Hand-over note after the visit to the yoghurt pot moulder

They mould thin pots in a four-cavity tool and want printed wrap labels moulded in. They need a side-entry in-mould labelling cell. It stands beside the press, puts four labels in and takes four pots out at each shot, checks the pots, and delivers them in nested stacks.

Fixed by press, mould and hall:
- Cavities on a 250 mm square. The mould's centre lies 950 mm in front of our frame and 1,610 mm above the floor. The open mould leaves 450 mm between its faces.
- Pots 96 mm high, 71 mm across just under the rim and 58 mm at the base. The label is 60 mm high and goes right round the wall.
- Stacks stand base up, 320 mm tall and 75 mm across, and leave at 665 mm above the floor.
- Supply is 400 V three-phase, 25 A and 10 kW, with 6 bar air. The press talks Euromap 67.

Targets:
- One shot every 2.5 s, which is what the press can do.
- 6 kg payload at the mould end.
- At least 500 labels per cavity between refills, and room for 30 finished stacks.
- At most 4 m along the press with doors shut, 2.9 m high and 1.7 t.

It runs round the clock in a clean, dry hall. Nobody may reach moving parts, and rejects must not get into the stacks. Fitters must be able to open up the label side without unplugging anything.

We expect to sell 20 a year. This is a premium product: lost shots cost the customer more than the machine does. Our works builds special machinery from welded frames and machined parts. At this number there is no money for moulding or casting tools, and only two fitters build each cell, so large units have to be made up on the bench.

# The design

**What 2.5 seconds leaves**

The tool must travel 1,380 mm from the mould to a loading station inside the frame. At 4 m/s one crossing takes 0.35 s before any ramps. Separate entries for labels and pots would add another pair of crossings, at least 0.69 s per shot. So one arm does both jobs: four label cores on one face, four pot holders on the other.

Core tips stand 189 mm from the arm's back, and held pots reach 148 mm the other way. With 4 mm clear of the cavities, 9 mm clear of the mould's cores and their 96 mm length, this takes 446 of the 450 mm opening. A short cross stroke, 100 mm one way and 105 mm the other, serves both mould halves.

**Getting the arm in and out**

A ball screw loses here. With a 40 mm lead it would turn at 6,000 rpm, while a 25 mm screw 1.7 m long whirls below 2,500. A 50 mm toothed belt does the work.

The carriage weighs an estimated 48 kg with its tool, 54 kg with payload, and the motors' rotors act like another 32 kg at the belt. A crossing in 0.45 s needs 4/(0.45 − 0.345) = 38 m/s², or 3.3 kN. Over a 2.5 s cycle that averages 3.3 × √(0.42/2.5) = 1.35 kN. One 10 N m motor through 4:1 gives 0.75 kN continuously, so there is one at each end of the belt. Together they give 1.49 kN, and 4.48 kN at peak. Each shaft then carries 114 N m against the gearbox's 140; at its 24 mm keyed end, counted as 20 mm, the shear stress is 73 MPa.

The carriage hangs from four size 25 blocks, 150 mm apart along the beam. If all 54 kg sat at the tool, 860 mm out, the front blocks would take 1.7 kN each. Peak drive force adds about 4.4 kN; a block is rated at 26.5 kN. An overrun pushes with about 19 kN, 0.27 m above the tool, which makes 19 × 0.27/0.3 = 17 kN a block. The blocks bear that; whether the rails' M6 screws and the struck posts' M10 screws do has to be worked out. Stiffness is the other question, so two ribs 110 mm deep bring the overhang back to the blocks.

An overrun brings ½ × 54 × 4² = 432 J, plus 4.48 kN × 48 mm = 215 J from the motors. That already exceeds one 620 J shock absorber, so two stand at each end. With the rotors I estimate 900 J, still to be tested.

**The two-faced tool**

The arm is a 7075 wedge, 108 mm thick at the root and 45 mm at the tip, pocketed to a 6 mm web with 6 mm ribs. A 0.66 kW servo on a 16 mm lead screw moves it across with 449 N. About 20 kg, and a rotor that acts like another 9 kg, need about 300 N to move 105 mm in 0.2 s.

The cores are turned acetal with the cavity's taper, less 0.3 mm a side. Acetal insulates, which the charging electrode behind the label needs; vacuum in four grooves holds the label until the charge pins it to the cavity. Steel sleeves take the screw load off the plastic.

**Turning flat labels into sleeves**

Labels lie in inclined magazines, 650 to a 40 mm pile. Two bars rock 60° to pick them, then a shuttle carries them 300 mm to the cores, where conical jaws wrap them. The jaws are printed in PA12: their shape follows the label, and 20 cells a year pay for no mould.

Air drives these short, fixed strokes. The rodless cylinder gives 188 N for 14 kg. It brings ½ × 14 × 1² + 188 × 0.012 = 9 J to a 20 J absorber. Each rocking actuator gives 3.3 N m against roughly 1 N m of weight.

**From held pots to stacks**

The arm grips pots by their bases, but stacking needs those bases free and on top. A handover head therefore enters the pots from inside, shows them to four cameras and tilts 90°. Good shots go to a lift; a bad pot takes its whole shot down a chute into a box. Tilting in 0.4 s needs 10.4 N m; the actuator gives 16, and its bearing takes 64 N m against 17.

Traverse and lift are belt axes built mostly from the same pieces, each with 448 N, 1.34 kN at peak, and 2.1 m/s. The lift moves about 11 kg, and its rotor acts like another 11 kg. Its 765 mm drop in 0.5 s needs 22 × 15 + 11 × 9.8 = 440 N; the lighter traverse needs less. Suction stems 400 mm long reach down between full stacks. Pots arrive at 250 mm pitch and stacks stand at 125 mm, so a 125 mm side shift fills the lanes between. The belt holds ten rows of four. Its gearmotor's 15 N m give about 600 N at the roller for 7 kg of stacks.

**A frame that takes the push**

The frame's posts and heavy beams are 160 × 80 × 6 tube, sawn, drilled in a jig, MAG-welded and painted. Welding pulls, so the three pads for the aluminium beam that carries the arm and the four lift brackets are faced afterwards in the frame. Shims set the lift columns parallel.

In an overrun 900 J over 48 mm push with 19 kN at 1.88 m, a moment of 35 kN m. The cell's weight resists with only 13.7 kN × 0.78 m = 10.7 kN m. The four pedestals must therefore be anchored to the floor.

**A label side that swings away**

A trolley would need lining up after every service. Instead the label annex hangs clear of the floor on a 50 mm stainless column and swings out by 90° once its free end is propped and one angle unscrewed. An estimated 265 kg at 0.73 m put 1.0 kN on each bush, which bends the column to about 25 MPa. Leads cross beside the column in a slack bow. The annex is slotted aluminium profile, so it needs no weld jig. Corner plates and gussets keep it square.

**Making the rest, and buying it**

Panels and most flat brackets are laser cut, plates with bearing seats are milled, shafts and pot tooling are turned. Clear guards are 6 mm polycarbonate, routed, with wide holes or rubber channels that let them grow. Motors, gearboxes, rails, belts, cylinders, valves and safety parts are bought.

**Leads and safety**

The cabinet sits under the deck, facing the side door. Servo leads combine power, encoder and any brake. Energy chains serve carriage, lift and traverse. Stop buttons, door locks and the annex switch run on two channels; they brake the axes, drop both contactors, dump the air and cut the high voltage. The mould may close only while a switch sees the carriage's steel flag.

**Assembly and service**

The frame is levelled first. The beam goes up, then drive heads built on the bench, rails, belt and carriage. Tool, reject chute, cabinet, cameras, lift and traverse follow, then the conveyor and the fixed guards. The annex is built on its own, takes its label unit in from the door side, and is craned on. Side door, touch panel and cables come last. Labels are refilled through the annex door; the reject box is drawn out under the side door.

**Check against the brief**

- Shot every 2.5 s: missed. The planned arm loop adds up to 4.45 s. Moves at full speed alone take 2.1 s, which leaves too little for ramps and vacuum. Time must be won at the label shuttle and the wrapping: the labels must be wrapped into sleeves while the arm is at the mould, so that its own moves, ramps included, take 2 × 0.45 + 6 × 0.2 = 2.1 s and leave 0.4 s for vacuum and handover. Its stay in the mould must be cut too: four of these strokes, and the 0.34 s of each crossing spent outside the frame, leave the press only 2.5 − 4 × 0.2 − 2 × 0.34 = 1.0 s to close, fill, cool and open. How far that can go has to be worked out, as has how the sleeves keep their shape until the arm returns, which may make the label unit heavier. The handover head's loop, 2.9 s as planned, must come under 2.5 s too; how has to be worked out.
- Mould position and opening: met, 950 and 1,610 mm, 446 of 450 mm used.
- 6 kg payload: not shown. The belt drive uses 1.35 of 1.49 kN on estimated weights, which must be weighed and the sum redone; settling at the tool is to be tested.
- Labels: met at 0.06 mm each, 650 against 500. They last 650 × 2.5 s = 27 min, and refilling stops the cell; loading while it runs has to be worked out. Stacks: met, 40 against 30, base up at 665 mm.
- Length: met, 3,585 of 4,000 mm from conveyor end to the stop button on the annex door. Height: met, 2,595 of 2,900 mm at the signal tower.
- Mass: 1,400 kg by estimate, to be weighed.
- Supply: rated currents add up to 22.3 A of 25 A, and ratings to 10 kW. Ramps draw more for moments, the arm's alone 3.3 kN × 4 m/s = 13 kW; the buyer has to be asked whether the supply bears that, and the draw is to be measured.
- 6 bar air and Euromap 67: provided. Running round the clock: to be tested, once the guides' life is worked out.
- Rejects: missed. Each camera sees one side of its pot, so faults behind reach the stacks; more cameras or mirrors are needed. Chute and box provided; sorting to be tested.
- Label side: missed until the annex has its prop, for without one it mustn't be swung. It opens with its leads on; their slack is to be tried.
- Guarding: missed. The press side needs a guard between cell and press, hooked over the studs on the front posts, and it must be on before the arm first runs. Its outline has to be worked out from the side of the press and the opening there. Strips of roof over the lift and at the front right stay open. Both must be closed, with a hood over the lift, also before the arm first runs. How the hood lets out the heat of the lift's motor has to be worked out; the heat beneath the roof is then to be checked again. The 240 mm gap beneath the frame lets a body through, as slots over 180 mm do, and needs a skirt, with an interlocked flap where the reject box is drawn out. Reach and stop times are to be tested.
- Cost: not costed.

Weak spots still open: the blocks are close together for their overhang, so the arm's sag has to be worked out; the vacuum ejector passes a full stack by only 3 mm at the lift's lowest point and must be moved; and fixed leads bend at 3.3 diameters, which has to be checked for each cable and widened where needed.

The gravest: the annex relies on screwed corners when it swings, and if they slip, 265 kg come down beside a fitter. A wheeled prop must carry its free end before the angle is unscrewed, which asks for an even floor along the swing. How the prop is fixed to the annex and set down has to be worked out.

The model that follows doesn't yet show what I ask for here on shot time, refilling, cameras, guarding, the ejector and the annex. I won't release it until all six are in.

design.py (build123d, millimetres) builds the pieces and their assembly, and ends with product, the parts list, where each made piece names the folder of its shop programs. Part 1 of 7:

FILE: design.py
"""Side-entry in-mould labelling cell for four yoghurt pots.

The press stands at -y. The arm enters its mould along -y; labels come from the annex at +x, pots leave on the belt at -x.
In order: sizes, shared features, pieces, the fitting of each assembly (which also lays out its screw holes), cables, product.
"""

import math
from collections import defaultdict, namedtuple
from contextlib import contextmanager

from build123d import *


X, Y, Z = Vector(1, 0, 0), Vector(0, 1, 0), Vector(0, 0, 1)
SIDES = (-1, 1)
CUT = Mode.SUBTRACT


def mid(size):
    return -size / 2, size / 2


def corners(a, b=None):
    """The four corners of a pattern a by b."""
    return [(i * a / 2, j * (b or a) / 2) for i in SIDES for j in SIDES]


def mirrored(*half):
    """A whole outline from its half at +x."""
    return [*half, *[(-p[0], *p[1:]) for p in reversed(half) if p[0]]]

# -------- Sizes -----------------------------------------------------------------------------------------------

# Screws: ISO 4762 cap, ISO 7380 button, ISO 10642 countersunk; head diameter and height, ISO 273 clearance holes
FINE_PITCH = {14: 1.5, 33: 1.5}  # of the shock absorbers
PITCH = {3: 0.5, 4: 0.7, 5: 0.8, 6: 1, 8: 1.25, 10: 1.5, 12: 1.75, 16: 2, 24: 3, **FINE_PITCH}
TAP_DRILL = {3: 2.5, 4: 3.3, 5: 4.2, 6: 5, 8: 6.8, 10: 8.5, 12: 10.2, 14: 12.5, 16: 14, 24: 21, 33: 31.5}
CLEARANCE = {3: 3.4, 4: 4.5, 5: 5.5, 6: 6.6, 8: 9, 10: 11, 12: 13.5}
WIDE_CLEARANCE = {4: 5.5, 5: 6.6, 6: 7.5, 8: 10}  # takes up the scatter of welding and the growth of panes
COUNTERBORE = {4: 8, 5: 10, 6: 11, 8: 15, 10: 18, 12: 20}
HEADS = {"Cap": {3: (5.5, 3), 4: (7, 4), 5: (8.5, 5), 6: (10, 6), 8: (13, 8), 10: (16, 10), 12: (18, 12)},
         "Button": {4: (7.6, 2.2), 5: (9.5, 2.75), 6: (10.5, 3.3), 8: (14, 4.4)},
         "Sunk": {4: (8.96, 2.48)}}
SCREW_LENGTHS = {"Cap": {3: (6, 10), 4: (8, 10, 12, 14, 16, 20, 25, 35, 40), 5: (14, 16, 18, 30, 45, 50, 90), 6: (12, 16, 18, 20, 22, 25, 35, 40, 50, 75, 85, 90, 110),
                         8: (25, 40, 45, 80, 90), 10: (30, 35, 40)},
                 "Button": {4: (10, 12), 5: (8, 12), 6: (12, 14, 16, 22), 8: (10, 18, 20, 22, 50, 55)},
                 "Sunk": {4: (10, 14)}}

# Slotted profile on the 40 grid, slot 8: half a slot as (across, depth)
GRID, SLOT_LIP, SLOT_DEPTH, SLOT_MOUTH, SLOT_SKIN = 40, 4.5, 12.2, 8.2, 2
SLOT_ROOM = ((10, SLOT_LIP), (10, 7.5), (5.3, SLOT_DEPTH))
SLOT_NUT = (22, 13.5, 6.4)
PANE_BITE, GASKET_BITE, GASKET_LIP = 10, 12, 3  # a pane can grow by 2 at each edge, into the hollow foot of its gasket

# Profile rails 15, 20 and 25 with standard blocks
Guide = namedtuple("Guide", "w h waist screw hole head sink top gap block_w block_l steel_l along across deep")
GUIDE_15 = Guide(15, 15, 11, 4, 4.5, 7.5, 5.3, 28, 4.3, 34, 61.4, 39.4, 26, 26, 5)
GUIDE_20 = Guide(20, 17.5, 14.6, 5, 6, 9.5, 8.5, 30, 4.6, 44, 77.5, 50.5, 36, 32, 6)
GUIDE_25 = Guide(23, 22, 16.6, 6, 7, 11, 9, 40, 5.5, 48, 84, 58, 35, 35, 8)
RAIL_PITCH = 60

# Sealed ball bearings, and DIN 6885 keys with the depth of their seat in the shaft
Bearing = namedtuple("Bearing", "name bore outside width ring")
B6001, B6002, B6205 = Bearing("6001", 12, 28, 8, 17.1), Bearing("6002", 15, 32, 9, 20.4), Bearing("6205", 25, 52, 15, 33.6)
Key = namedtuple("Key", "w h l seat")
KEY_5, KEY_8 = Key(5, 5, 20, 3), Key(8, 7, 40, 4)
LEAD_IN, TIGHT = 0.5, 0.011  # a bearing is pressed on its journal (m5) and slides into its seat (H7)
END_FLOAT = 0.3  # between a pair of bearings and their shoulders

# Suction cups and push-in fittings with a sealant-coated M6 spigot: two diameters long for acetal, one on the wrapping heads
CUP_D, CUP_H, PORT, PORT_L, SHORT_PORT_L = 20, 12, 6, 12, 6

# Welded frame
WIDTH, DEPTH, BASE, TOP = 1420, 1720, 240, 2240
MAIN_TUBE, LIGHT_TUBE, SPINE_TUBE = (80, 160, 6), (60, 60, 4), (60, 80, 4)
TUBE_W, TUBE_H, TUBE_WALL = MAIN_TUBE
LIGHT, LIGHT_WALL = LIGHT_TUBE[1:]
OUT_X, IN_X, POST_X = WIDTH / 2, WIDTH / 2 - TUBE_W, (WIDTH - TUBE_W) / 2
FLOOR_Z, LINTEL_Z = BASE + TUBE_H, TOP - TUBE_H
CAP_T = 4
POST_L, SIDE_L, CROSS_L, SPINE_L, MULLION_L = TOP - BASE - CAP_T, DEPTH - 2 * TUBE_H, 2 * IN_X, DEPTH - 2 * TUBE_W, LINTEL_Z - FLOOR_Z
BREAST_Z, SILL_Z, DECK_Z = 1030, 1160, 1070  # middles of the front beam, the window sills and the deck beams
REAR_MULLION_X, DOOR_MULLION_Y, ANNEX_MULLION_Y = -30, 905, 1290
INNER_POST_Y, DECK_X, DECK_END = (140, 960), (237, 420), 1600
FLOOR_TIE_Y, TIE_PAD = (400, 800, 1400), (560, 40, 10)
BEAM_X, PAD_Y, PAD = 370, (130, 760, 1390), (220, 80, 20)
EYE, EYE_T, FRAME_EYE_Y = mirrored((45, 0), (45, 70, 8), (18, 105, 8)), 10, 215
LUG, LUG_REACH, GUARD_RECESS, PANEL_T, PANE_T, GUARD_GAP = (40, 50, 6), 27, 18, 2, 6, 3
STUD_X, STUD_Z, STUD = 688, [305 + 361 * k for k in range(6)], (25, 16)
FRONT_RAIL_L, FRONT_RAIL_Z = 1160, (1000, 2130)
ROOF_SEAM_Y, ROOF_Y, ROOF_LEFT_X, VENT_D = 865, (260, 1665), -425, 60
VENT_X, VENT_Y, REAR_VENT_Y = (258, 458), [415 + 100 * k for k in range(5)], 1555
ROOF_LUG_Y, SILL_LUGS = (480, 780, 980, 1300), 390
DECK_COVER, DECK_COVER_Y, TRANSPORT_LUG, TRANSPORT_LUG_AT = (220, 140, 3), 465, (36, 120, 8), (390, 1095)
BASKET_NOTCH, AIR_WINDOW, STOP_REACH = (377, 634), ((65, 300), (665, 1060)), 72
FILLER_Y, FILLER_Z = (782, 900), (560, 1130)  # the pane that closes the wall between tunnel and door mullion
REAR_STOP, INNER_STOP = (75, SILL_Z + LIGHT / 2 + STOP_REACH), (20, INNER_POST_Y[1] + LIGHT / 2 + STOP_REACH, 1245)

# Feet
FOOT_X, FOOT_PLATE, GUSSET_H, GUSSET_T = 795, (140, 160, 20), 140, 10
SOLE, PEDESTAL_TUBE, PEDESTAL_H, CROWN, RIB_T = (200, 210, 15), (140, 80, 5), 110, (170, 130, 20), 8
SPINDLE_D, SPINDLE_L, NUT_24, WASHER_24 = 24, 190, (36, 21.5), (44, 4)

# Guard bays: middle of the opening on the frame's outer face, outward direction, width, height, heights of the lugs
Bay = namedtuple("Bay", "middle out w h lugs")


def bay(a, b, z, out, lugs):
    return Bay(Vector((a[0] + b[0]) / 2, (a[1] + b[1]) / 2, sum(z) / 2), out, math.dist(a, b), z[1] - z[0], lugs)


LOW, HIGH = (FLOOR_Z, SILL_Z - LIGHT / 2), (SILL_Z + LIGHT / 2, LINTEL_Z)
AIR_SIDE = ((REAR_MULLION_X + LIGHT / 2, DEPTH), (IN_X, DEPTH))
SCREEN_SIDE = ((-IN_X, DEPTH), (REAR_MULLION_X - LIGHT / 2, DEPTH))
BELT_SIDE = ((-OUT_X, TUBE_H + LIGHT), (-OUT_X, DOOR_MULLION_Y - LIGHT / 2))
PIVOT_SIDE = ((OUT_X, ANNEX_MULLION_Y + LIGHT / 2), (OUT_X, DEPTH - TUBE_H))
BAYS = {"Front panel": bay((-IN_X, 0), (IN_X, 0), (FLOOR_Z, BREAST_Z - TUBE_H / 2), -Y, (0, 220)),
        "Air panel": bay(*AIR_SIDE, LOW, Y, (-200, 280)), "Air pane": bay(*AIR_SIDE, HIGH, Y, (-250, 50, 350)),
        "Rear panel": bay(*SCREEN_SIDE, LOW, Y, (-200, 280)), "Rear pane": bay(*SCREEN_SIDE, HIGH, Y, (-250, 50, 350)),
        "Belt panel": bay(*BELT_SIDE, (FLOOR_Z, 600), -X, (-50, 50)), "Belt pane": bay(*BELT_SIDE, HIGH, -X, (-300, 300)),
        "Pivot panel": bay(*PIVOT_SIDE, LOW, X, (-280, 280)), "Pivot pane": bay(*PIVOT_SIDE, HIGH, X, (-300, 230))}

# Pots: four cavities on a square; the stacks stand on a grid of half that pitch
CORE_PITCH = 250
ROW = CORE_PITCH / 2
POT_D, POT_H, POT_FLOOR = (71, 58), 96, 1  # outside, under the rim and at the base: the mould's cavity
POT_DRAFT = math.atan2(POT_D[0] - POT_D[1], 2 * POT_H)
TOOL_Y, TOOL_Z, STATION_Y = -950, 1610, 430

# Servo drives: planetary gearbox with a keyed hollow output, and its motor
Servo = namedtuple("Servo", "body_d body_l neck_d length flange flange_t circle screw pilot shaft bore depth key motor_l ratio rated peak rpm")
ENTRY_SERVO = Servo(130, 95, 104, 150, 142, 25, 165, 10, 130, 24, 24, 56, KEY_8, 325, 4, 10, 30, 3000)
STACKER_SERVO = Servo(80, 80, 70, 125, 90, 22, 100, 6, 80, 19, 14, 36, KEY_5, 250, 5, 2.4, 7.2, 4000)

# Entry axis: beam, drive heads and belt
BEAM_W, BEAM_H, BEAM_WALL, BEAM_Y, BEAM_L = 220, 200, 12, -250, 1700
BEAM_Z = LINTEL_Z - PAD[2] - BEAM_H / 2
BEAM_PORTS = [(side * x, y) for side in SIDES for x, y in ((60, 78), (62, -30))]
BEAM_SECTION = (mirrored((42, -30), (42, -100), (110, -100), *[(x, z + dz) for z in (-60, -20, 20, 60) for x, dz in ((110, -5), (105, -5), (105, 5), (110, 5))],
                         (110, 97), (107, 100), *[(x + dx, z) for x in (96, 36) for dx, z in ((5, 100), (5, 95), (-5, 95), (-5, 100))]),
                [mirrored((74, -18), (74, -42), (54, -42), (54, -88), (98, -88), (98, 88), (72, 88), (72, 66), (48, 66), (48, 88))],
                [(x, y, TAP_DRILL[10]) for x, y in BEAM_PORTS])
HEAD_L, HEAD_FLANGE_T, CHEEK_T, COVER_T = 200, 20, 25, 12
CHEEK_X = BEAM_W / 2 - CHEEK_T
CHEEK_Y, CHEEK_Z = (COVER_T - HEAD_L / 2, HEAD_L / 2 - HEAD_FLANGE_T), (-BEAM_H / 2, BEAM_H / 2 - COVER_T)
GEARBOX_PILOT, GEARBOX_CIRCLE = 44, 100
ENTRY_TEETH, ENTRY_TOOTH, ENTRY_PULLEY_D, ENTRY_BELT, ENTRY_SHAFT_D = 40, 8, 100.5, (3, 50), 30  # HTD 8M
ENTRY_KEYS = ((KEY_8, ENTRY_SHAFT_D, 0), (KEY_8, ENTRY_SERVO.bore, BEAM_W / 2 + 30))
ENTRY_RAIL_X, ENTRY_RAIL_L, ENTRY_BLOCK_Y, RAIL_SHOULDER = 78, BEAM_L + 2 * HEAD_FLANGE_T, (-165, -15), (6, 3)
TEACH = 10  # beyond the places in the mould and at the station
ENTRY_RANGE = (-TEACH, STATION_Y - TOOL_Y + TEACH)
# Two safety shock absorbers side by side stop an overrun at either end, and are home before a block reaches the rail's end
Absorber = namedtuple("Absorber", "d length nose stroke nut nut_t")
BUFFER, BUFFER_Z, BUFFER_PITCH = Absorber(33, 140, 10, 48, 40, 6.5), -78, 42

# Carriage and insertion slide
CARRIAGE_X, CARRIAGE_Y, CARRIAGE_T = (215, 560), (-612, 45), 15
CARRIAGE_TOP = BEAM_Z - BEAM_H / 2 - GUIDE_25.top
CLAMP_Y, CLAMP_PLATE, CLAMP_GAP, TAKE_UP, POST_SCREWS, POST_WASHER = sum(ENTRY_BLOCK_Y) / 2, (75, 80, 12), 20, 12, (28, 36), (56, 76, 4)  # ten teeth in each clamp
POST_Y = [CLAMP_Y + y for y in mid(CLAMP_PLATE[1] + CLAMP_GAP)]
CLAMP_POST_H = BEAM_Z - ENTRY_PULLEY_D / 2 - ENTRY_BELT[0] - CARRIAGE_TOP
FACE_Y, FACE_T, FACE_Z, WEB_T = -570, 20, (-190, CARRIAGE_TOP - CARRIAGE_T - TOOL_Z), 12
CARRIAGE_RIB, RIB_SCREW_Y = (595, 110, 12), (-540, -275, -220, -165, -110, -50, 10)  # one under each rail
FLAG, FLAG_AT = (45, 280, 6), (522, -440)  # passes 6 under the arm clear switch
SLIDE_X, SLIDE, SLIDE_RAIL_Z, TOOL_DOWEL_Z = 392, (124, 360, 15), 120, (-60, 70)  # the dowels let the tool on one way round only
DIAMOND_SHANK, DIAMOND_D, DIAMOND_LAND, DIAMOND_W = 8.02, 7.92, 2.2, 6  # the upper dowel is relieved toward the lower one, and only clocks the tool
INSERTION = (-POT_H - 9, POT_H + 4)  # the arm travels at 0: the pots are then 9 clear of the mould's cores, and the label cores 4 clear of its cavities
SLIDE_Y = FACE_Y - FACE_T - GUIDE_15.top
SCREW_OFF, SCREW_X, SCREW_LEAD, SCREW_BLOCK, NUT_CIRCLE, NUT_X = 35, (294, CARRIAGE_X[1]), 16, (60, 20), 42, 426  # ball screw 16 x 16
FIXED_BEARING_L, SCREW_NUT_T, SCREW_STUB, COUPLING_L, MOTOR_CIRCLE = 25, 8, (10, 15), 32, 70
HOSE_COMB, HOSE_COMB_AT, HOSE_COMB_TILT = (150, 30, 45), (-410, 1780), 35
COMB_CHEEK, COWL, COWL_SCREW_Z = (170, 40, 4), 180, (85, 230)
TOOL_CONNECTOR, TOOL_CONNECTOR_Z = (60, 75), 1500

# Tool: ribbed arm, label cores and pot holders
ARM_X, ARM_Y = 338, SLIDE_Y - SLIDE[2]
ARM_ROOT_T, ARM_TIP_T, ARM_TAPER, ARM_WEB, ARM_RIB, ARM_CORNER = 108, 45, 400, 6, 6, 10.5
CORES = [(TOOL_Y - ARM_Y + a, b) for a, b in corners(CORE_PITCH)]
ARM_FAR, ARM_NEAR = CORES[0][0], CORES[2][0]
SPIGOT_D, COLLAR_D, COLLAR_T, NOSE_D, NOSE_L, TOOL_SCREW_R = 40, 78, 25, 16, 8, 13
PILOT_D, PILOT_L, SLEEVE = 16, 2 * ARM_WEB, (7, 35)  # the spigot's pilot passes through the arm and centres the pot holder too
CORE_NECK, CORE_PLAY, CORE_TAPER, CORE_WAIST, CORE_TIP_D, CORE_GROOVES = (52, 22), 0.3, 72, (48, 6), 56, (34, 44, 68, 78)
CORE_L = CORE_NECK[1] + POT_H
HOLDER_D, HOLDER_L, HOLDER_FLOOR = 78, 88, 40
CORE_PORT_Z, HOLDER_PORT_Z, NOSE_SEAL, NOSE_GAP = 15, 22, (12, 2), 1.6  # the O-ring is squeezed by a fifth
LABEL_Z, LABEL_H, LABEL_LAP = 56, 60, 3  # on the core: the label's middle, its height and the overlap of its ends
ELECTRODE_D, ELECTRODE_WIRE, LEAD_R, LEAD_ANGLE, FEED_ANGLE = 61, 1.5, (30.5, 25), 40, -35  # the electrode lies sunk behind the label's middle


def core_d(z):
    """The core's diameter: that of the cavity, less the play."""
    return POT_D[0] - 2 * CORE_PLAY - 2 * (z - CORE_NECK[1]) * math.tan(POT_DRAFT)


# The label is the core's cone, unrolled about its apex: radius of its middle, and half of its angle
LABEL_R = core_d(LABEL_Z) / 2 / math.sin(POT_DRAFT)
LABEL_HALF = (math.pi * core_d(LABEL_Z) + LABEL_LAP) / 2 / LABEL_R


def on_label(angle, up):
    """A point of the flat label, by its angle about the apex and its height above the middle."""
    return (LABEL_R + up) * math.sin(angle), (LABEL_R + up) * math.cos(angle) - LABEL_R


# Belt axes of the stacker: the face with the rail's channel is x = 0, the carriage runs along z
AXIS_W, AXIS_END, AXIS_END_L, AXIS_WHEEL, AXIS_FIX = 70, (-70, 12), 88, (-25, 44), -38
AXIS_PORTS = [(-62, side * 26) for side in SIDES]
AXIS_SECTION = ([(x, y) for y, x in mirrored((24, -30), (24, 0), (33, 0), (35, -2), (35, -14), (32, -14), (32, -20), (35, -20), (35, -68), (33, -70), (4, -70), (4, -67))],
                [[(-60, -15), (-40, -15), (-40, 15), (-60, 15)]], [(x, y, TAP_DRILL[6]) for x, y in AXIS_PORTS])
AXIS_TEETH, AXIS_TOOTH, AXIS_PULLEY_D, AXIS_BELT, AXIS_SHAFT_D = 32, 5, 50, (2, 25), 17  # HTD 5M
AXIS_CARRIAGE, AXIS_BLOCKS, AXIS_CAP_T = (190, 70, 15), 140, 8
AXIS_CAP_SCREWS = [(35 * math.cos(a), 35 * math.sin(a)) for a in map(math.radians, (45, 180, 315))]
AXIS_CLAMP, TENSION_BLOCK_L, AXIS_GAP, AXIS_PULLS, AXIS_BUFFER = (60, 46, 9), 70, 12, 57, (10, 10)
AXIS_SHOULDER, AXIS_STUB = (AXIS_W - END_FLOAT) / 2 - B6002.width, AXIS_W / 2 + STACKER_SERVO.depth - 1
AXIS_PULLEY_W = AXIS_BELT[1] + 5
PULLEY_SPACER = (20, AXIS_SHOULDER - AXIS_PULLEY_W / 2 - 0.05)
IDLER_KEYS = ((KEY_5, AXIS_SHAFT_D, 0),)
DRIVE_KEYS = (*IDLER_KEYS, (KEY_5, STACKER_SERVO.bore, AXIS_STUB - 13))
THROUGH_KEYS = (*DRIVE_KEYS, (KEY_5, STACKER_SERVO.bore, 13 - AXIS_STUB))

# Lift
LIFT_FACE_X, LIFT_Y, LIFT_FOOT, LIFT_L, LIFT_RAIL_L, LIFT_RANGE = -465, (212, 880), 900, 1400, 1380, (-150, 850)
BRACKET_Z, BRACKET_H, BRACKET_T, COLUMN_SHIM = (1440, 1980), 80, 12, (40, 70, 1)
BRACKET_L = LIFT_FACE_X - 10 + OUT_X - LIGHT
LINE_SHAFT_L = LIFT_Y[1] - LIFT_Y[0] - AXIS_W - 2 * (AXIS_CAP_T + 2)
BRIDGE_Z, BRIDGE_L = 1205, LIFT_Y[1] - LIFT_Y[0] + AXIS_W
STACK_X, STEM, STEM_DROP, STEM_CLAMP, HEAD_PLATE_T = -465, (16, 5.5, 400), 370, (50, 28, 8, 40), 8
EJECTOR_T = 36  # it passes down beside a full stack
AirSlide = namedtuple("AirSlide", "length w body table stroke")
LANE, PICK = AirSlide(210, 40, 27, 10, ROW), AirSlide(90, 50, 22, 10, 40)

# Handover traverse and its tilting head
TRAVERSE_FACE_Y, TRAVERSE_X, TRAVERSE_L, TRAVERSE_RAIL_L = INNER_POST_Y[1] - LIGHT / 2 - AXIS_W, -315, 680, 676
TILT_X, TILT_Z, TILT_OFF, TURN_X = 60, TOOL_Z - CORE_PITCH, 15, -75
GIVE_X = STACK_X + CORE_PITCH
SHELF_X, SHELF_Z = (-240, 275), TILT_Z - AXIS_W / 2 - BRACKET_T
ROTARY_BODY, TABLE_D, TABLE_Z, FLANGE_T, BAR, BAR_DOWEL = (124, 70, 46), 60, 50, 10, 30, (4, 30)
TILT_BODY, TILT_FOOT = (80, 106), (100, 80, 10)
# The handover head has 0.15 kg m2 and 4.5 N m of weight: 90 degrees in 0.4 s ask 10.4 N m, and its overhang 17 N m of the output bearing
Rotary = namedtuple("Rotary", "case table foot sink top rated peak speed")
ROCKER = Rotary("Rotary actuator", "Rotary table", ROTARY_BODY[2], 7, TABLE_Z, 3.3, 3.3, 300)
TILTER = Rotary("Tilt actuator", "Tilt table", TILT_FOOT[2], 0, TILT_BODY[1] + 4, 16, 34, 500)
TILT_BAR_L = TRAVERSE_FACE_Y - AXIS_CARRIAGE[2] - TILTER.top - FLANGE_T - STATION_Y + 40
MANDREL_L = POT_H - CUP_H + 6  # the pot's rim stays clear of the plate
HANDOVER_REACH = BAR / 2 + HEAD_PLATE_T + MANDREL_L + CUP_H + POT_FLOOR  # from the tilt axis to the outside of the pot's base
TAKE_X = ARM_X - HOLDER_FLOOR - CUP_H - HANDOVER_REACH
CAMERA_X, CAMERA_ANGLE = 80, (100, 75, 8, 110)  # one camera for each pot: two look from the front post, two from the rear one
CHECK_X = CAMERA_X - HANDOVER_REACH + POT_H / 2
STEM_TIP_Z = BRIDGE_Z + GRID + LANE.body + LANE.table - STEM_DROP - CUP_H
HANDOVER_LIFT = TILT_Z + HANDOVER_REACH - STEM_TIP_Z
STOP_BOX, STOP_PLATE_Y = 68, 1675

# Conveyor and tunnel
BELT_Y, BELT_TOP, BELT_W, BELT_T = STATION_Y + ROW / 2, 665, 510, 2
ROLLER_X, ROLLER_D, BED_W, BED_T = (-1980, -220), 48, 520, 4
ROLLER_Z = BELT_TOP - BELT_T - ROLLER_D / 2
BED_X, BED_L = ROLLER_X[0] + 30, ROLLER_X[1] - ROLLER_X[0] - 60
HOLDER_T, HOLDER_TAIL, HOLDER_SCREWS = 12, 125, (60, 110)
ROLLER_CROWN, JACK, JACK_GAP, JACK_SCREW_L = (0.6, 60), (20, 36), 5, 40
ROLLER_KEYS = ((KEY_5, 14, BED_W / 2 + 40),)
LEG_X, LEG_Z, RUNG_Z, LEG_PLATE_T = (-1710, -937), (60, 605), 130, 4
TIE_Y, TIE_Z = 600, 280
ANGLE = (50, 6, 40)
TUNNEL_X, TUNNEL_Z = (-1460, -738), (620, 1100)
TUNNEL_L, TUNNEL_SILL_Z = TUNNEL_X[1] - TUNNEL_X[0] - GRID, BELT_TOP + GRID / 2
STACK_D, STACK_H, STACK_ROWS = 75, 320, 10

# Label annex
ANNEX_X, ANNEX_Y, ANNEX_Z, WIDE = (720, 1440), (30, 1255), (440, 2080), 2 * GRID
ANNEX_W, ANNEX_L, ANNEX_H = ANNEX_X[1] - ANNEX_X[0] - 2 * WIDE, ANNEX_Y[1] - ANNEX_Y[0] - 2 * WIDE, ANNEX_Z[1] - ANNEX_Z[0]
ANNEX_RAIL_Z = (ANNEX_Z[0] + GRID, 1425, ANNEX_Z[1] - GRID)
ANNEX_PANEL_H, ANNEX_PANE_H = [b - a - WIDE for a, b in zip(ANNEX_RAIL_Z, ANNEX_RAIL_Z[1:])]
ANNEX_PANEL_Z, ANNEX_PANE_Z = [(a + b) / 2 for a, b in zip(ANNEX_RAIL_Z, ANNEX_RAIL_Z[1:])]
ANNEX_TIE_Y, CORNER_PLATE, CORNER_SCREWS = 600, (180, 120, 8), (135, 165)
ANNEX_GUSSET, GUSSET_SCREWS = (160, 38, 8, 4), (60, 100, 140)  # leg, width, foot and web; at both ends of the lower side rails
DOOR_GAP, DOOR_BAY_W, ANNEX_HINGE_Z = 5, (ANNEX_L - WIDE) / 2, (500, 1250, 1980)
BLOCK_REACH, BLOCK_FACE, INFILL_T = 22, 12, 3
HINGE_LEAF, HINGE_HOLE, HANDLE = (38, 60, 10), (GRID + DOOR_GAP) / 2, (180, 62, 24)
PIVOT, PIVOT_D, PIVOT_Z, CLAMP_Z, CLAMP = (OUT_X + 65, 1310), 50, (360, 2420), (700, 1475, 1940), (100, 100)  # the caps sweep a radius of 59
PIVOT_BUSH, PIVOT_WASHER = (55, 20), (54, 32, 1.5)
PIVOT_PLATE_T, PIVOT_FOOT_Z, DOOR_SWING = 30, 350, (0, 180)
KEY_AT, KEY_ROD_L, KEY_CLIPS = (1140, 1335), 700, (-40, -640)
ANNEX_SWITCH, ANNEX_SWITCH_AT, ANNEX_SWITCH_GAP = (44, 26, 18), (236, 2102), 3

# Door beside the conveyor
SIDE_DOOR_Y, SIDE_DOOR_Z = (DOOR_MULLION_Y + STOP_BOX / 2 + DOOR_GAP, DEPTH - TUBE_H - DOOR_GAP), (FLOOR_Z + 10, LINTEL_Z - 10)
SIDE_DOOR_W, SIDE_RAIL_Z, SIDE_HINGE_Z = SIDE_DOOR_Y[1] - SIDE_DOOR_Y[0] - WIDE, (SIDE_DOOR_Z[0] + GRID / 2, 1190, SIDE_DOOR_Z[1] - GRID / 2), (620, 1275, 1930)
SIDE_LOCK_Z = 1110

# Label unit: a shuttle with two rocking bars, each with two wrapping heads
BEARER_Z, RUNNER_X, LABEL_DECK = 1000, (830, 1230), ((730, 1330), (150, 995), 10)
LABEL_DECK_Z = BEARER_Z + GRID + WIDE + LABEL_DECK[2]
SHUTTLE_X, SHUTTLE_Y, SHUTTLE_BLOCKS, SHUTTLE_RAIL_L, SHUTTLE_STROKE, SHUTTLE_T = 1150, 845, (120, 110), 540, 300, 12
SHUTTLE_TOP = LABEL_DECK_Z + GUIDE_25.top + SHUTTLE_T
# The shuttle's 14 kg bring 9 J to either end, where a dog on its base meets a shock absorber whose nose is the adjustable stop
SHUTTLE_ABSORBER, ABSORBER_Y, ABSORBER_BLOCK, DOG_W = Absorber(14, 70, 12, 12, 19, 5), 960, (30, 50, 62), 40
UPRIGHT_Y, UPRIGHT_T, ROCK_ANGLE = 735, 15, 60
HEAD_BAR, GRIPPER_BODY, FINGER_T, JAW_W = (CORE_PITCH + 50, 30, 10), (52, 10, 65, 26), 8, 30
JAW_PIVOT, JAW_SHELL, JAW_PLAY, CUP_LIP, CUP_SQUEEZE = (17, 58), (40, 50), 0.06, 91, 1  # shut, a jaw stands one label's thickness off the core
WRAP_R = round(core_d(LABEL_Z) / 2)
HEAD_OFF = BAR / 2 + PICK.body + PICK.table + HEAD_BAR[2] + GRIPPER_BODY[3] + FINGER_T + JAW_W / 2
LABEL_MIDDLE_X = ARM_X + ARM_TIP_T + 1 + COLLAR_T + LABEL_Z + INSERTION[1]
ROCK_X = LABEL_MIDDLE_X + HEAD_OFF + SHUTTLE_STROKE
ROCK_Z = [TOOL_Z + z - CUP_LIP - WRAP_R - PICK.stroke for z in mid(CORE_PITCH)]
ROCK_BAR_L = UPRIGHT_Y - TABLE_Z - FLANGE_T - STATION_Y + PICK.w / 2
LABEL_PILE, MAGAZINE_W, MAGAZINE_T, MAGAZINE_DROP, ROD_D, CHEEK_PLATE_Y, CHEEK_PLATE_T = 40, 244, 3, 70, 10, (175, 690), 10
PUSHER_RANGE = (0, 30)  # from a full stack to drawn back for loading; it also follows the stack down by 40 as the labels go
FINGER_ANGLES = mid(4 / 3 * LABEL_HALF)
ROD_AT = ([on_label(angle, -(LABEL_H + ROD_D) / 2) for angle in FINGER_ANGLES]
          + [on_label(side * (LABEL_HALF + (ROD_D / 2 + 0.3) / LABEL_R), 0) for side in SIDES])  # open above, where the stack is dropped in
MOUTH_LEAN = math.sin(math.radians(ROCK_ANGLE)), math.cos(math.radians(ROCK_ANGLE))
PICK_REACH = CUP_LIP + PICK.stroke - CUP_SQUEEZE
MOUTH = (PICK_REACH * MOUTH_LEAN[0] - HEAD_OFF * MOUTH_LEAN[1], PICK_REACH * MOUTH_LEAN[1] + HEAD_OFF * MOUTH_LEAN[0])

# Controls and services
TOWER_AT, TOWER_D, TOWER_TIERS = (-580, 1595), 78, (0, 170, 202, 243, 285, 330, 350)
SCREEN, SCREEN_AT, SCREEN_TILT, SCREEN_ARM_T = (280, 250, 40), (-215, DEPTH + 36, 1340), 15, 20
GLASS, MAIN_SWITCH_AT = (224, 184), (-68, -160)
RESISTOR, RESISTOR_AT = (600, 100, 110), (610, 2140)
SIDE_STOP_Z, BUTTON_BOX_Z, ANNEX_STOP_Z = 1515, 1365, 1750
NAME_PLATE, NAME_PLATE_AT = (100, 64, 2), (-530, 2155)
TROUGH, TROUGH_Y = (1050, 240, 60, 2), 1065
TIE_BRACKET, TIE_BRACKET_AT = (60, 180, 175, 3), (1115, 1440)
CHUTE, CHUTE_AT, CHUTE_TILT, CHUTE_LEG = (400, 330, 150, 2), (415, 920), 20, (80, 590, 8)
HOPPER_AT, HOPPER_W, HOPPER_H, HOPPER_MOUTH, HOPPER_THROAT, HOPPER_T = (DECK_X[0] + LIGHT / 2, 665, 410), 190, 390, 400, 225, 2
REJECT_BOX, REJECT_BOX_AT = (600, 400, 220), (0, 740)
CLEAR_SWITCH_AT, RESERVOIR_X = (835, BEAM_Z - 78), 230
BASKET, BASKET_X, WIRE = (680, 210, 180), 505, 5
AIR_UNIT_AT, AIR_MODULE, AIR_BRACKET_T, MANIFOLD, LEAD_HOLE = (182, 880), 64, 5, (60, 20, 14), 12
# The cabinet under the deck and all in it
CABINET, CABINET_AT, CABINET_WALL, BACKPLATE = (780, 560, 300), (620, 1100), 2, (740, 520, 5)
BACKPLATE_Z, GLAND_SLOT, ENTRY_PLATE, DOUBLER_T = 14, (700, (150, 275)), (750, 145, 6), 6
FAN, FAN_AT, EARTH_STUD_AT = (120, 100, 38), (-190, 205), (-40, 100)
SOCKETS = {"Supply socket": 160, "Press socket": 70}  # 50 free on either side of each, for hoods and levers
BOARD, BOARD_HOLES, BOARD_AT, SPACER_L = (100, 70, 1.6), (90, 60), (285, -150), 10
DEVICES = {"Servo drive": ((70, 200, 160), [(-320 + 85 * k, 90) for k in (0, 1, 2, 4)]), "Twin servo drive": ((70, 200, 160), [(-65, 90)]),
           "Conveyor inverter": ((70, 140, 130), [(110, 120)]),
           "Controller": ((160, 110, 90), [(260, 135)]), "Mains filter": ((60, 150, 90), [(-200, -150)]),
           "Contactor": ((45, 85, 95), [(-125, -150), (-65, -150)]), "Safety relay": ((45, 100, 115), [(-5, -150)]), "Power supply": ((65, 125, 125), [(150, -150)]),
           "Pump breaker": ((45, 90, 80), [(-325, -150)]), "Branch breaker": ((54, 90, 75), [(-265, -150), (70, -150)]), "Earth bar": ((120, 60, 40), [(280, -20)])}

# Cables and hoses: least bend radius in diameters
BEND = 3.3

# Energy chains: the room inside, the length of an end link, and the distance of its screws
Chain = namedtuple("Chain", "end room length screws")
ENTRY_CHAIN, LIFT_CHAIN, TRAVERSE_CHAIN = Chain("Entry chain end", 40, 70, 40), Chain("Lift chain end", 24, 54, GRID), Chain("Traverse chain end", 20, 30, 16)
CHAIN_WALL, CHAIN_PLATE, CHAIN_ARM = 4, (130, 60, 8), (30, 20, 155)
ENTRY_CHAIN_X = BEAM_X + ENTRY_RAIL_X + CARRIAGE_RIB[2] / 2 + CHAIN_WALL + ENTRY_CHAIN.room / 2
ENTRY_CHAIN_Y, ENTRY_CHAIN_Z, LIFT_CHAIN_Y, LIFT_CHAIN_Z, TRAVERSE_CHAIN_X, TRAVERSE_CHAIN_Z = (600, -90), 1755, 810, 1580, (130, 155), 1260


# -------- Shared features -------------------------------------------------------------------------------------

Bore = namedtuple("Bore", "at way d depth blind tap tap_depth sink_d sink cone ream", defaults=(False, 0, 0, 0, 0, False, False))
HOLES = defaultdict(list)  # each piece's screw, dowel and air holes, in its own coordinates


def at(origin=(0, 0, 0), z=Z, x=None):
    """A place with its z axis along z; on an upright face its y axis points up."""
    return Location(Plane(origin, x_dir=x or (X if abs(z.Z) > 0.999 else Z.cross(z)), z_dir=z))


def bolt_circle(d):
    return corners(d / math.sqrt(2))


def outline(*points):
    """A sketch through corners (x, y) or (x, y, radius)."""
    with BuildSketch() as sketch:
        Polygon(*[p[:2] for p in points], align=None)
        for x, y, radius in (p for p in points if len(p) == 3):
            fillet(sketch.vertices().sort_by_distance((x, y, 0))[0], radius)
    return sketch.sketch


def prism(points, z, mode=Mode.ADD):
    """An outline extruded from z[0] to z[1]."""
    extrude(Pos(0, 0, z[0]) * outline(*points), amount=z[1] - z[0], dir=Z, mode=mode)


def block(x, y, z, r=0, mode=Mode.ADD):
    """A rectangle between two x and two y, with corner radius r, extruded between two z."""
    prism([(x[i], y[j], r) if r else (x[i], y[j]) for i, j in ((0, 0), (1, 0), (1, 1), (0, 1))], z, mode)


def octagon(w, h, bevel):
    return mirrored((w / 2 - bevel, -h / 2), (w / 2, bevel - h / 2), (w / 2, h / 2 - bevel), (w / 2 - bevel, h / 2))


def disc(d, span, centre=(0, 0, 0), axis=Z, mode=Mode.ADD):
    """A cylinder on an axis through centre, between two distances along it."""
    with Locations(at(Vector(centre) + axis * span[0], axis)):
        Cylinder(d / 2, span[1] - span[0], align=(Align.CENTER, Align.CENTER, Align.MIN), mode=mode)


def hexagon(flats, z, mode=Mode.ADD):
    r = flats / math.sqrt(3)
    prism([(r * math.cos(k * math.pi / 3), r * math.sin(k * math.pi / 3)) for k in range(6)], z, mode)


def turned(profile, mode=Mode.ADD):
    """A half section of (diameter, z) points, revolved about z."""
    revolve(Plane.XZ * outline(*[(d / 2, z) for d, z in profile]), Axis.Z, mode=mode)


def stepped(start, *steps):
    """The half section of a shaft: steps of (diameter, end), with a lead-in at both ends."""
    points, z = [], start
    for d, end in steps:
        points, z = [*points, (d, z), (d, end)], end
    first, last = steps[0][0], steps[-1][0]
    return [(0, start), (first - 2 * LEAD_IN, start), (first, start + LEAD_IN), *points[1:-1], (last, z - LEAD_IN), (last - 2 * LEAD_IN, z), (0, z)]


def seat(d, depth, mouth, way=-Z):
    """A bored seat with a lead-in at its mouth."""
    disc(d, (0, depth), mouth, way, CUT)
    with Locations(at(mouth, way)):
        Cone(d / 2 + LEAD_IN, d / 2, LEAD_IN, align=(Align.CENTER, Align.CENTER, Align.MIN), mode=CUT)


def drill(piece):
    """The piece's holes: clearance, counterbored, countersunk, reamed, or tapped and drawn at the thread's major diameter."""
    kinds = defaultdict(list)
    for hole in HOLES[piece]:
        kinds[hole._replace(at=None, way=None)].append(at(hole.at, Vector(hole.way)))
    for hole, spots in kinds.items():
        mouth = [(hole.d, 0)]
        if hole.tap:
            mouth = [(hole.tap, 0), (hole.tap, hole.tap_depth), (hole.d, hole.tap_depth)]
        if hole.sink:
            mouth = [(hole.sink_d, 0), (hole.d if hole.cone else hole.sink_d, hole.sink), (hole.d, hole.sink)]
        with BuildPart(mode=Mode.PRIVATE) as cutter:
            turned(list(dict.fromkeys([(0, 0), *mouth, (hole.d, hole.depth), (0, hole.depth + 0.3 * hole.d * hole.blind)])))
        with Locations(*spots):
            add(cutter.part, mode=CUT)


def tube(size, length):
    """EN 10219 hollow section: width, height, wall."""
    w, h, wall = size
    block(mid(w), mid(h), (0, length), 2 * wall)
    block(mid(w - 2 * wall), mid(h - 2 * wall), (0, length), wall, CUT)


def slotted_section(nx, ny, closed=()):
    """Outline, hollows and core bores of a profile nx by ny grids. Faces count from -y toward +x; a closed face hides its slots."""
    rim, hollows = [], []
    cells = lambda n: [(k - (n - 1) / 2) * GRID for k in range(n)]
    for face, (c, s) in enumerate(((1, 0), (0, 1), (-1, 0), (0, -1))):
        n, reach = (ny, nx * GRID / 2) if face % 2 else (nx, ny * GRID / 2)
        on_face = lambda points: [(u * c + (reach - depth) * s, u * s - (reach - depth) * c) for u, depth in points]
        rim += on_face([(1.5 - n * GRID / 2, 0)])
        for u in cells(n):
            room = [(u - a, depth) for a, depth in SLOT_ROOM] + [(u + a, depth) for a, depth in reversed(SLOT_ROOM)]
            left, right, skin = u - SLOT_MOUTH / 2, u + SLOT_MOUTH / 2, SLOT_SKIN * (face in closed)
            slot = on_face([(left, skin), (left, SLOT_LIP), *room, (right, SLOT_LIP), (right, skin)])
            if skin:
                hollows.append(slot)
            else:
                rim += slot
        rim += on_face([(n * GRID / 2 - 1.5, 0)])
    if (nx, ny) == (1, 2):
        hollows.append(mirrored((4, -12), (10, -6), (16, -6), (16, 6), (10, 6), (4, 12)))
    if (nx, ny) == (2, 2):
        quarter = [(36, 6), (30, 6), (24, 12), (16, 12), (12, 16), (12, 24), (6, 30), (6, 36)]
        hollows.append(mirrored(*[(x, -y) for x, y in reversed(quarter)], *quarter))
    return rim, hollows, [(x, y, TAP_DRILL[8]) for x in cells(nx) for y in cells(ny)]


PROFILE_40 = slotted_section(1, 1)
PROFILE_40_CORNER = slotted_section(1, 1, closed=(0, 1))
PROFILE_40_FLUSH = slotted_section(1, 1, closed=(0, 2))
PROFILE_40X80 = slotted_section(1, 2, closed=(3,))
PROFILE_80 = slotted_section(2, 2)
PROFILE_80_CORNER = slotted_section(2, 2, closed=(0, 1))


def extrusion(section, length):
    rim, hollows, bores = section
    with BuildSketch() as sketch:
        Polygon(*rim, align=None)
        for hollow in hollows:
            Polygon(*hollow, align=None, mode=CUT)
        for x, y, d in bores:
            with Locations((x, y)):
                Circle(d / 2, mode=CUT)
    extrude(sketch.sketch, amount=length, dir=Z)


def rail_section(guide, play=0):
    w, n, h = guide.w / 2 + play, guide.waist / 2 + play, guide.h
    return Plane.YZ * outline(*mirrored((w, 0), (w, h * 0.45), (n, h * 0.58), (n, h * 0.68), (w, h * 0.8), (w, h + play)))


def rail_holes(length):
    count = int((length - 16) // RAIL_PITCH) + 1
    return [(k - (count - 1) / 2) * RAIL_PITCH for k in range(count)]


def guide_rail(guide, length):
    extrude(rail_section(guide), amount=length / 2, both=True)
    with Locations(*[(x, 0, guide.h) for x in rail_holes(length)]):
        CounterBoreHole(guide.hole / 2, guide.head / 2, guide.sink)


def guide_block(guide):
    block(mid(guide.steel_l), mid(guide.block_w), (guide.gap, guide.top))
    block(mid(guide.block_l), mid(guide.block_w - 1), (guide.gap, guide.top - 1.5))  # end caps with wipers
    extrude(rail_section(guide, 0.05), amount=guide.block_l, both=True, mode=CUT)


def inner_ring(bearing):
    disc(bearing.ring, (0, bearing.width))
    turned([(bearing.ring - 1.2, 3), (bearing.ring, 3), (bearing.ring, bearing.width - 3), (bearing.ring - 1.2, bearing.width - 3)], CUT)  # raceway
    disc(bearing.bore, (0, bearing.width), mode=CUT)


def outer_ring(bearing):
    disc(bearing.outside, (0, bearing.width))
    disc(bearing.ring - 1, (0, bearing.width), mode=CUT)
    for span in ((0, 3.05), (bearing.width - 3.05, bearing.width)):
        disc(bearing.ring + 0.2, span, mode=CUT)


def key_outline(key):
    with BuildSketch() as sketch:
        SlotOverall(key.l, key.w)
    return sketch.sketch


def key_place(key, d, z):
    """Where a key lies in a shaft along z: on its +x side."""
    return at((d / 2 - key.seat, 0, z), X, Z)


def key_seat(key, d, z):
    extrude(key_place(key, d, z) * key_outline(key), amount=key.h, dir=X, mode=CUT)


def keyed_bore(key, d, z):
    disc(d, z, mode=CUT)
    block((0, d / 2 + key.h - key.seat + 0.3), mid(key.w), z, mode=CUT)


def toothed_pulley(d, teeth, groove, width, flange_d, flange_t):
    disc(d, mid(width))
    with PolarLocations(d / 2 - groove / 6, teeth):
        Cylinder(groove / 2, width, mode=CUT)
    for side in SIDES:
        disc(flange_d, (width / 2, width / 2 + flange_t), axis=Z * side)


def belt_loop(centres, d, thickness, width):
    with BuildSketch() as sketch:
        with Locations((centres / 2, 0)):
            SlotCenterToCenter(centres, d + 2 * thickness)
            SlotCenterToCenter(centres, d, mode=CUT)
    extrude(sketch.sketch, amount=width / 2, both=True)


def trough(size):
    """A sheet along x with both long sides folded up; the inside radius is one and a half thicknesses."""
    length, w, h, t = size
    section = mirrored((w / 2, 0, 2.5 * t), (w / 2, h), (w / 2 - t, h), (w / 2 - t, t, 1.5 * t))
    extrude(Plane.YZ * outline(*section), amount=length / 2, both=True)


def make_screw(head, d, length):
    across, high = HEADS[head][d]
    crown = {"Cap": [(d, 0), (across, 0), (across, high), (0, high)],
             "Button": [(d, 0), (across, 0), (across * 0.9, high * 0.4), (across * 0.5, high), (0, high)],
             "Sunk": [(d, -high), (across, 0), (0, 0)]}[head]
    with BuildPart() as screw:
        turned([(0, -length), (d, -length), *crown])
        hexagon(d * (0.8 if head == "Cap" else 0.6), (crown[-1][1] - high / 2, crown[-1][1]), CUT)
    return screw.part


def slot_nut(d):
    length, w, h = SLOT_NUT
    extrude(Plane.YZ * outline(*mirrored((w / 2 - 2.4, -h), (w / 2, -4), (w / 2, 0), (3.9, 0), (3.9, 1.2))), amount=length / 2, both=True)
    disc(d, (-h, 1.2), mode=CUT)


def cup_nipple(spigot):
    turned([(2.5, -spigot), (PORT, -spigot), (PORT, 0), (10, 0), (10, 6), (2.5, 6)])


def cup_lip():
    turned([(2.5, 6), (10, 6), (10, 8), (CUP_D, CUP_H - 0.5), (CUP_D, CUP_H), (CUP_D - 2, CUP_H), (8, CUP_H - 2), (2.5, CUP_H - 2)])


def push_in_fitting(spigot, hose):
    turned([(3, -spigot), (PORT, -spigot), (PORT, 0), (hose + 6, 0), (hose + 6, 16), (hose + 0.2, 16), (hose + 0.2, 4), (3, 4)])


def guard(name, thickness):
    block(mid(BAYS[name].w - 2 * GUARD_GAP), mid(BAYS[name].h - 2 * GUARD_GAP), (0, thickness), 4)


def lifting_eye():
    prism(EYE, (0, EYE_T))
    block(mid(56), (48, 84), (0, EYE_T), 17, CUT)


def roof_pane(x, y, vents):
    block(x, (0, y[1] - y[0] - GUARD_GAP), (0, PANE_T), 4)
    for vent_x, vent_y in vents:
        disc(VENT_D, (0, PANE_T), (vent_x, vent_y - y[0], 0), mode=CUT)


def gearbox_case(s):
    turned([(0, 0), (s.body_d - 1, 0), (s.body_d, 0.5), (s.body_d, s.body_l - 4), (s.neck_d, s.body_l), (s.neck_d, s.length - s.flange_t), (0, s.length - s.flange_t)])
    block(mid(s.flange), mid(s.flange), (s.length - s.flange_t, s.length), 8)
    disc(s.bore + 12.2, (0, s.length), mode=CUT)
    disc(0.7 * s.body_d + 0.2, (s.depth + 1.9, s.depth + 20.1), mode=CUT)
    disc(s.shaft + 14.2, (s.depth + 20, s.length - 6), mode=CUT)
    disc(s.pilot, (s.length - 4, s.length), mode=CUT)


def gearbox_output(s):
    disc(s.bore + 12, (1, s.depth + 2))
    disc(0.7 * s.body_d, (s.depth + 2, s.depth + 20))  # planet carrier
    keyed_bore(s.key, s.bore, (0, s.depth))
    disc(s.shaft + 0.2, (s.depth + 6, s.depth + 20), mode=CUT)


def gearbox_input(s):
    disc(s.shaft, (s.depth + 6.1, s.depth + 20.2))  # sun
    disc(s.shaft + 14, (s.depth + 20.2, s.length - 6.1))  # clamp hub
    disc(s.shaft, (s.length - 2 * s.shaft - 2, s.length), mode=CUT)


def stator_bore(flange, shaft, length):
    disc(shaft + 0.2, (-5, length - 20), mode=CUT)
    disc(flange / 2 + 1, (19.9, 0.6 * length + 0.1), mode=CUT)


def rotor(flange, shaft, length):
    turned(stepped(-2 * shaft, (shaft, 20), (flange / 2, 0.6 * length), (shaft, length - 21)))


def inset_triangle(a, b, c, by, radius):
    """The pocket between three ribs: their triangle, shrunk about its incentre."""
    sides = [math.dist(b, c), math.dist(c, a), math.dist(a, b)]
    centre = [sum(p[i] * s for p, s in zip((a, b, c), sides)) / sum(sides) for i in (0, 1)]
    inradius = abs((b[0] - a[0]) * (c[1] - a[1]) - (c[0] - a[0]) * (b[1] - a[1])) / sum(sides)
    return [(*(m + (v - m) * (1 - by / inradius) for v, m in zip(p, centre)), radius) for p in (a, b, c)]


def arm_outline():
    far = ARM_FAR
    upper = [(0, 180), (-230, 174, 200), (far + 30, 160, 40), (far - 5, 172, 25), (far - 44, 150, 35), (far - 44, 100, 35), (far - 22, 80, 20)]
    return outline(*upper, *[(p[0], -p[1], *p[2:]) for p in reversed(upper)])


def arm_pockets():
    """Outline and floor of each pocket: the triangles between the ribs, then the room for collars and spigots."""
    end, near, middle = ARM_FAR - 16, (ARM_NEAR, 0), ((ARM_NEAR + ARM_FAR) / 2, 0)
    triangles = [((-22, 60), (-22, -60), near), ((end, 150), (end, -150), middle)]
    for side in SIDES:
        root, waist, knot = (-22, side * 174), (-22, side * 60), (ARM_NEAR, side * 170)
        triangles += [(root, waist, knot), (waist, knot, near), (knot, near, middle), (knot, middle, (end, side * 150))]
    pockets = [(outline(*inset_triangle(*triangle, ARM_RIB / 2, ARM_CORNER)), ARM_WEB) for triangle in triangles]
    for centres, d, floor in ((CORES[2:], COLLAR_D + 4, ARM_TIP_T - 1), (CORES, SPIGOT_D + 1, ARM_WEB)):
        pockets += [(Pos(*centre) * Face(Wire.make_circle(d / 2)), floor) for centre in centres]
    return pockets


def bearing_cap():
    block((-AXIS_WHEEL[1], 38), mid(72), (0, AXIS_CAP_T), 6)
    disc(B6002.outside - 5, (0, AXIS_CAP_T), mode=CUT)


def pulley_shaft(start, end, keys):
    journal, stub, face = B6002.bore + TIGHT, STACKER_SERVO.bore, AXIS_W / 2
    turned(stepped(-start, *[(stub, -face)] * (start > face), (journal, -AXIS_SHOULDER), (AXIS_SHAFT_D, AXIS_SHOULDER), (journal, face), *[(stub, end)] * (end > face)))
    for key in keys:
        key_seat(*key)


def grooved_plate(length):
    _, w, t = AXIS_CARRIAGE
    block(mid(length), mid(w), (0, t), 2)
    block(mid(length), mid(AXIS_BELT[1] + 0.4), (t - AXIS_BELT[0], t), mode=CUT)


def slide_way(s, play=0):
    return Plane.YZ * outline(*mirrored((5 + play, s.body - 1), (8 + play, s.body + 5 + play)))


def slide_body(s):
    block(mid(s.length), mid(s.w), (0, s.body - 0.5))
    extrude(slide_way(s), amount=s.length / 2, both=True)
    for y in mid(22):
        disc(8.1, (5 - s.length / 2, s.length / 2), (0, y, s.body / 2), X, CUT)


def slide_table(s):
    block(mid(s.length), mid(s.w), (s.body, s.body + s.table))
    extrude(slide_way(s, 0.05), amount=s.length / 2, both=True, mode=CUT)
    block((s.length / 2, s.length / 2 + 8), mid(s.w), (2, s.body + s.table))
    for y in mid(22):  # piston rods
        disc(8, (10 - s.length / 2, s.length / 2), (0, y, s.body / 2), X)


def roller(stub):
    journal, half = B6002.bore + TIGHT, BED_W / 2
    turned(stepped(-half - B6002.width, (journal, -half), (20, 4 - half), (ROLLER_D, half - 4), (20, half), (journal, half + B6002.width), *stub))
    drop, length = ROLLER_CROWN
    for side in SIDES:  # tapered ends keep the belt in the middle
        end, crest = side * (half - 4), side * (half - 4 - length)
        turned([(ROLLER_D - drop, end), (ROLLER_D + 2, end), (ROLLER_D + 2, crest), (ROLLER_D, crest)], CUT)


def roller_holder(side, half_h):
    prism([(side * -half_h, -half_h, 12), (side * HOLDER_TAIL, -20, 4), (side * HOLDER_TAIL, 20, 4), (side * -half_h, half_h, 12)], (0, HOLDER_T))
    seat(B6002.outside, B6002.width + END_FLOAT / 2, (0, 0, HOLDER_T))
    disc(B6002.outside - 5, (0, HOLDER_T), mode=CUT)


def slot_pane(w, h, cubes=False):
    """The outline of what reaches by a given bite into the slots round an opening w by h; it passes inside any corner cubes."""
    return lambda bite: octagon(w + 2 * bite, h + 2 * bite, 2 * bite + 1 if cubes else 3), w, h


def annex_roof(bite):
    w, l = ANNEX_W / 2, ANNEX_L / 2
    upper = [(w + bite, l - 6), (w - 1, l - 6, 5), (w - 1, l + GRID + bite)]
    return mirrored(*[(p[0], -p[1], *p[2:]) for p in reversed(upper)], *upper)


GLAZING = {"Tunnel side": slot_pane(TUNNEL_L, TUNNEL_Z[1] - TUNNEL_SILL_Z - GRID / 2, cubes=True), "Tunnel roof": slot_pane(TUNNEL_L, BED_W, cubes=True),
           "Annex": slot_pane(ANNEX_W, ANNEX_PANE_H), "Annex roof": (annex_roof, ANNEX_W - 2, ANNEX_L + WIDE), "Door": slot_pane(DOOR_BAY_W, ANNEX_PANE_H),
           "Side door": slot_pane(SIDE_DOOR_W, SIDE_RAIL_Z[2] - SIDE_RAIL_Z[1] - GRID)}


def glazing(name, mode=Mode.ADD):
    prism(GLAZING[name][0](PANE_BITE), mid(PANE_T), mode)


def glazing_gasket(name):
    edge, w, h = GLAZING[name]
    prism(edge(GASKET_BITE), mid(SLOT_MOUTH))
    block(mid(w - 2 * GASKET_LIP), mid(h - 2 * GASKET_LIP), mid(SLOT_MOUTH), mode=CUT)
    glazing(name, CUT)

def infill(w, h):
    block(mid(w - 2 * GUARD_GAP), mid(h - 2 * GUARD_GAP), (0, INFILL_T), 3)


def hinge_leaf(side, knuckles, gaps):
    w, h, t = HINGE_LEAF
    block(sorted((0, side * w)), mid(h), (0, t), 4)
    for span in gaps:
        disc(2 * t + 0.6, span, (0, 0, t), Y, CUT)
    for span in knuckles:
        disc(2 * t - 0.4, span, (0, 0, t), Y)


def label_outline(grow=0):
    half, high = LABEL_HALF + grow / LABEL_R, LABEL_H / 2 + grow
    with BuildSketch() as sketch:
        with BuildLine():
            for side in SIDES:
                ThreePointArc(*[on_label(angle, side * high) for angle in (-half, 0, half)])
                Line(on_label(side * half, -high), on_label(side * half, high))
        make_face()
    return sketch.sketch


def magazine_plate():
    prism(mirrored((90, -MAGAZINE_DROP - 15, 5), (MAGAZINE_W / 2, -45, 5), (MAGAZINE_W / 2, LABEL_H / 2 + 14, 5)), (0, MAGAZINE_T))


def jaw_blank():
    """Drawn closed, about its pivot; the bore is the core's cone, wide toward +z."""
    x, y = -JAW_PIVOT[0], CUP_LIP + WRAP_R - JAW_PIVOT[1]
    outside, width = JAW_SHELL
    with BuildPart() as jaw:
        disc(2 * outside, mid(width), (x, y, 0))
        prism([(-6, -6, 4), (6, -6, 4), (6, 14, 20), (16, y - 22), (0, y), (-6, y)], mid(JAW_W))
        with Locations((x, y)):
            Cone(*[core_d(LABEL_Z - z) / 2 + JAW_PLAY for z in mid(width)], width, mode=CUT)
        prism([(-6, -10), (-6, y), (x + 2, y), (x + 2, y + 50), (-70, y + 50), (-70, -10)], mid(width), CUT)
    return jaw.part


def beam_section(stock=0):
    """With the shoulder that the master rail is laid against; stock is left on both rail seats for milling."""
    rim, hollows, bores = BEAM_SECTION
    (inner, outer), (w, h), under = [ENTRY_RAIL_X + x for x in mid(GUIDE_25.w)], RAIL_SHOULDER, -BEAM_H / 2
    master = [(outer - stock, under - stock), (outer - stock, under - h), (outer + w, under - h), (outer + w, under)]
    second = []
    if stock:
        master = [(inner, under), (inner, under - stock), *master]
        second = [(-outer, under), (-outer, under - stock), (-inner, under - stock), (-inner, under)]
    return [*rim[:2], *master, *rim[2:-2], *second, *rim[-2:]], hollows, bores


def chain_end(chain):
    """The end link, open above; the leads are tied to its floor."""
    block(mid(chain.length), mid(chain.room + 2 * CHAIN_WALL), (0, CHAIN_WALL + chain.room))
    block(mid(chain.length), mid(chain.room), (CHAIN_WALL, CHAIN_WALL + chain.room), mode=CUT)


def device(name):
    """A panel-mounted unit: its case, two fixing ears and two plug-in terminal strips."""
    w, h, d = DEVICES[name][0]
    block(mid(w), mid(h), (0, d), 3)
    block(mid(w - 10), mid(h + 30), (0, 2), 3)
    for side in SIDES:
        block(mid(w - 6), sorted((side * (h / 2 - 25), side * (h / 2 - 5))), (d, d + 8))


def cable_bush(d, length):
    turned([(7, 0), (d + 0.4, 0), (d + 0.4, length), (d + 6, length), (d + 6, length + 2), (7, length + 2)])


def profile_cap(cells):
    """Its pegs are pressed into the profile's core bores."""
    block(mid(GRID), mid(cells * GRID), (0, 3), 3)
    for k in range(cells):
        disc(TAP_DRILL[8] + 0.1, (-8, 0), (0, (k - (cells - 1) / 2) * GRID, 0))
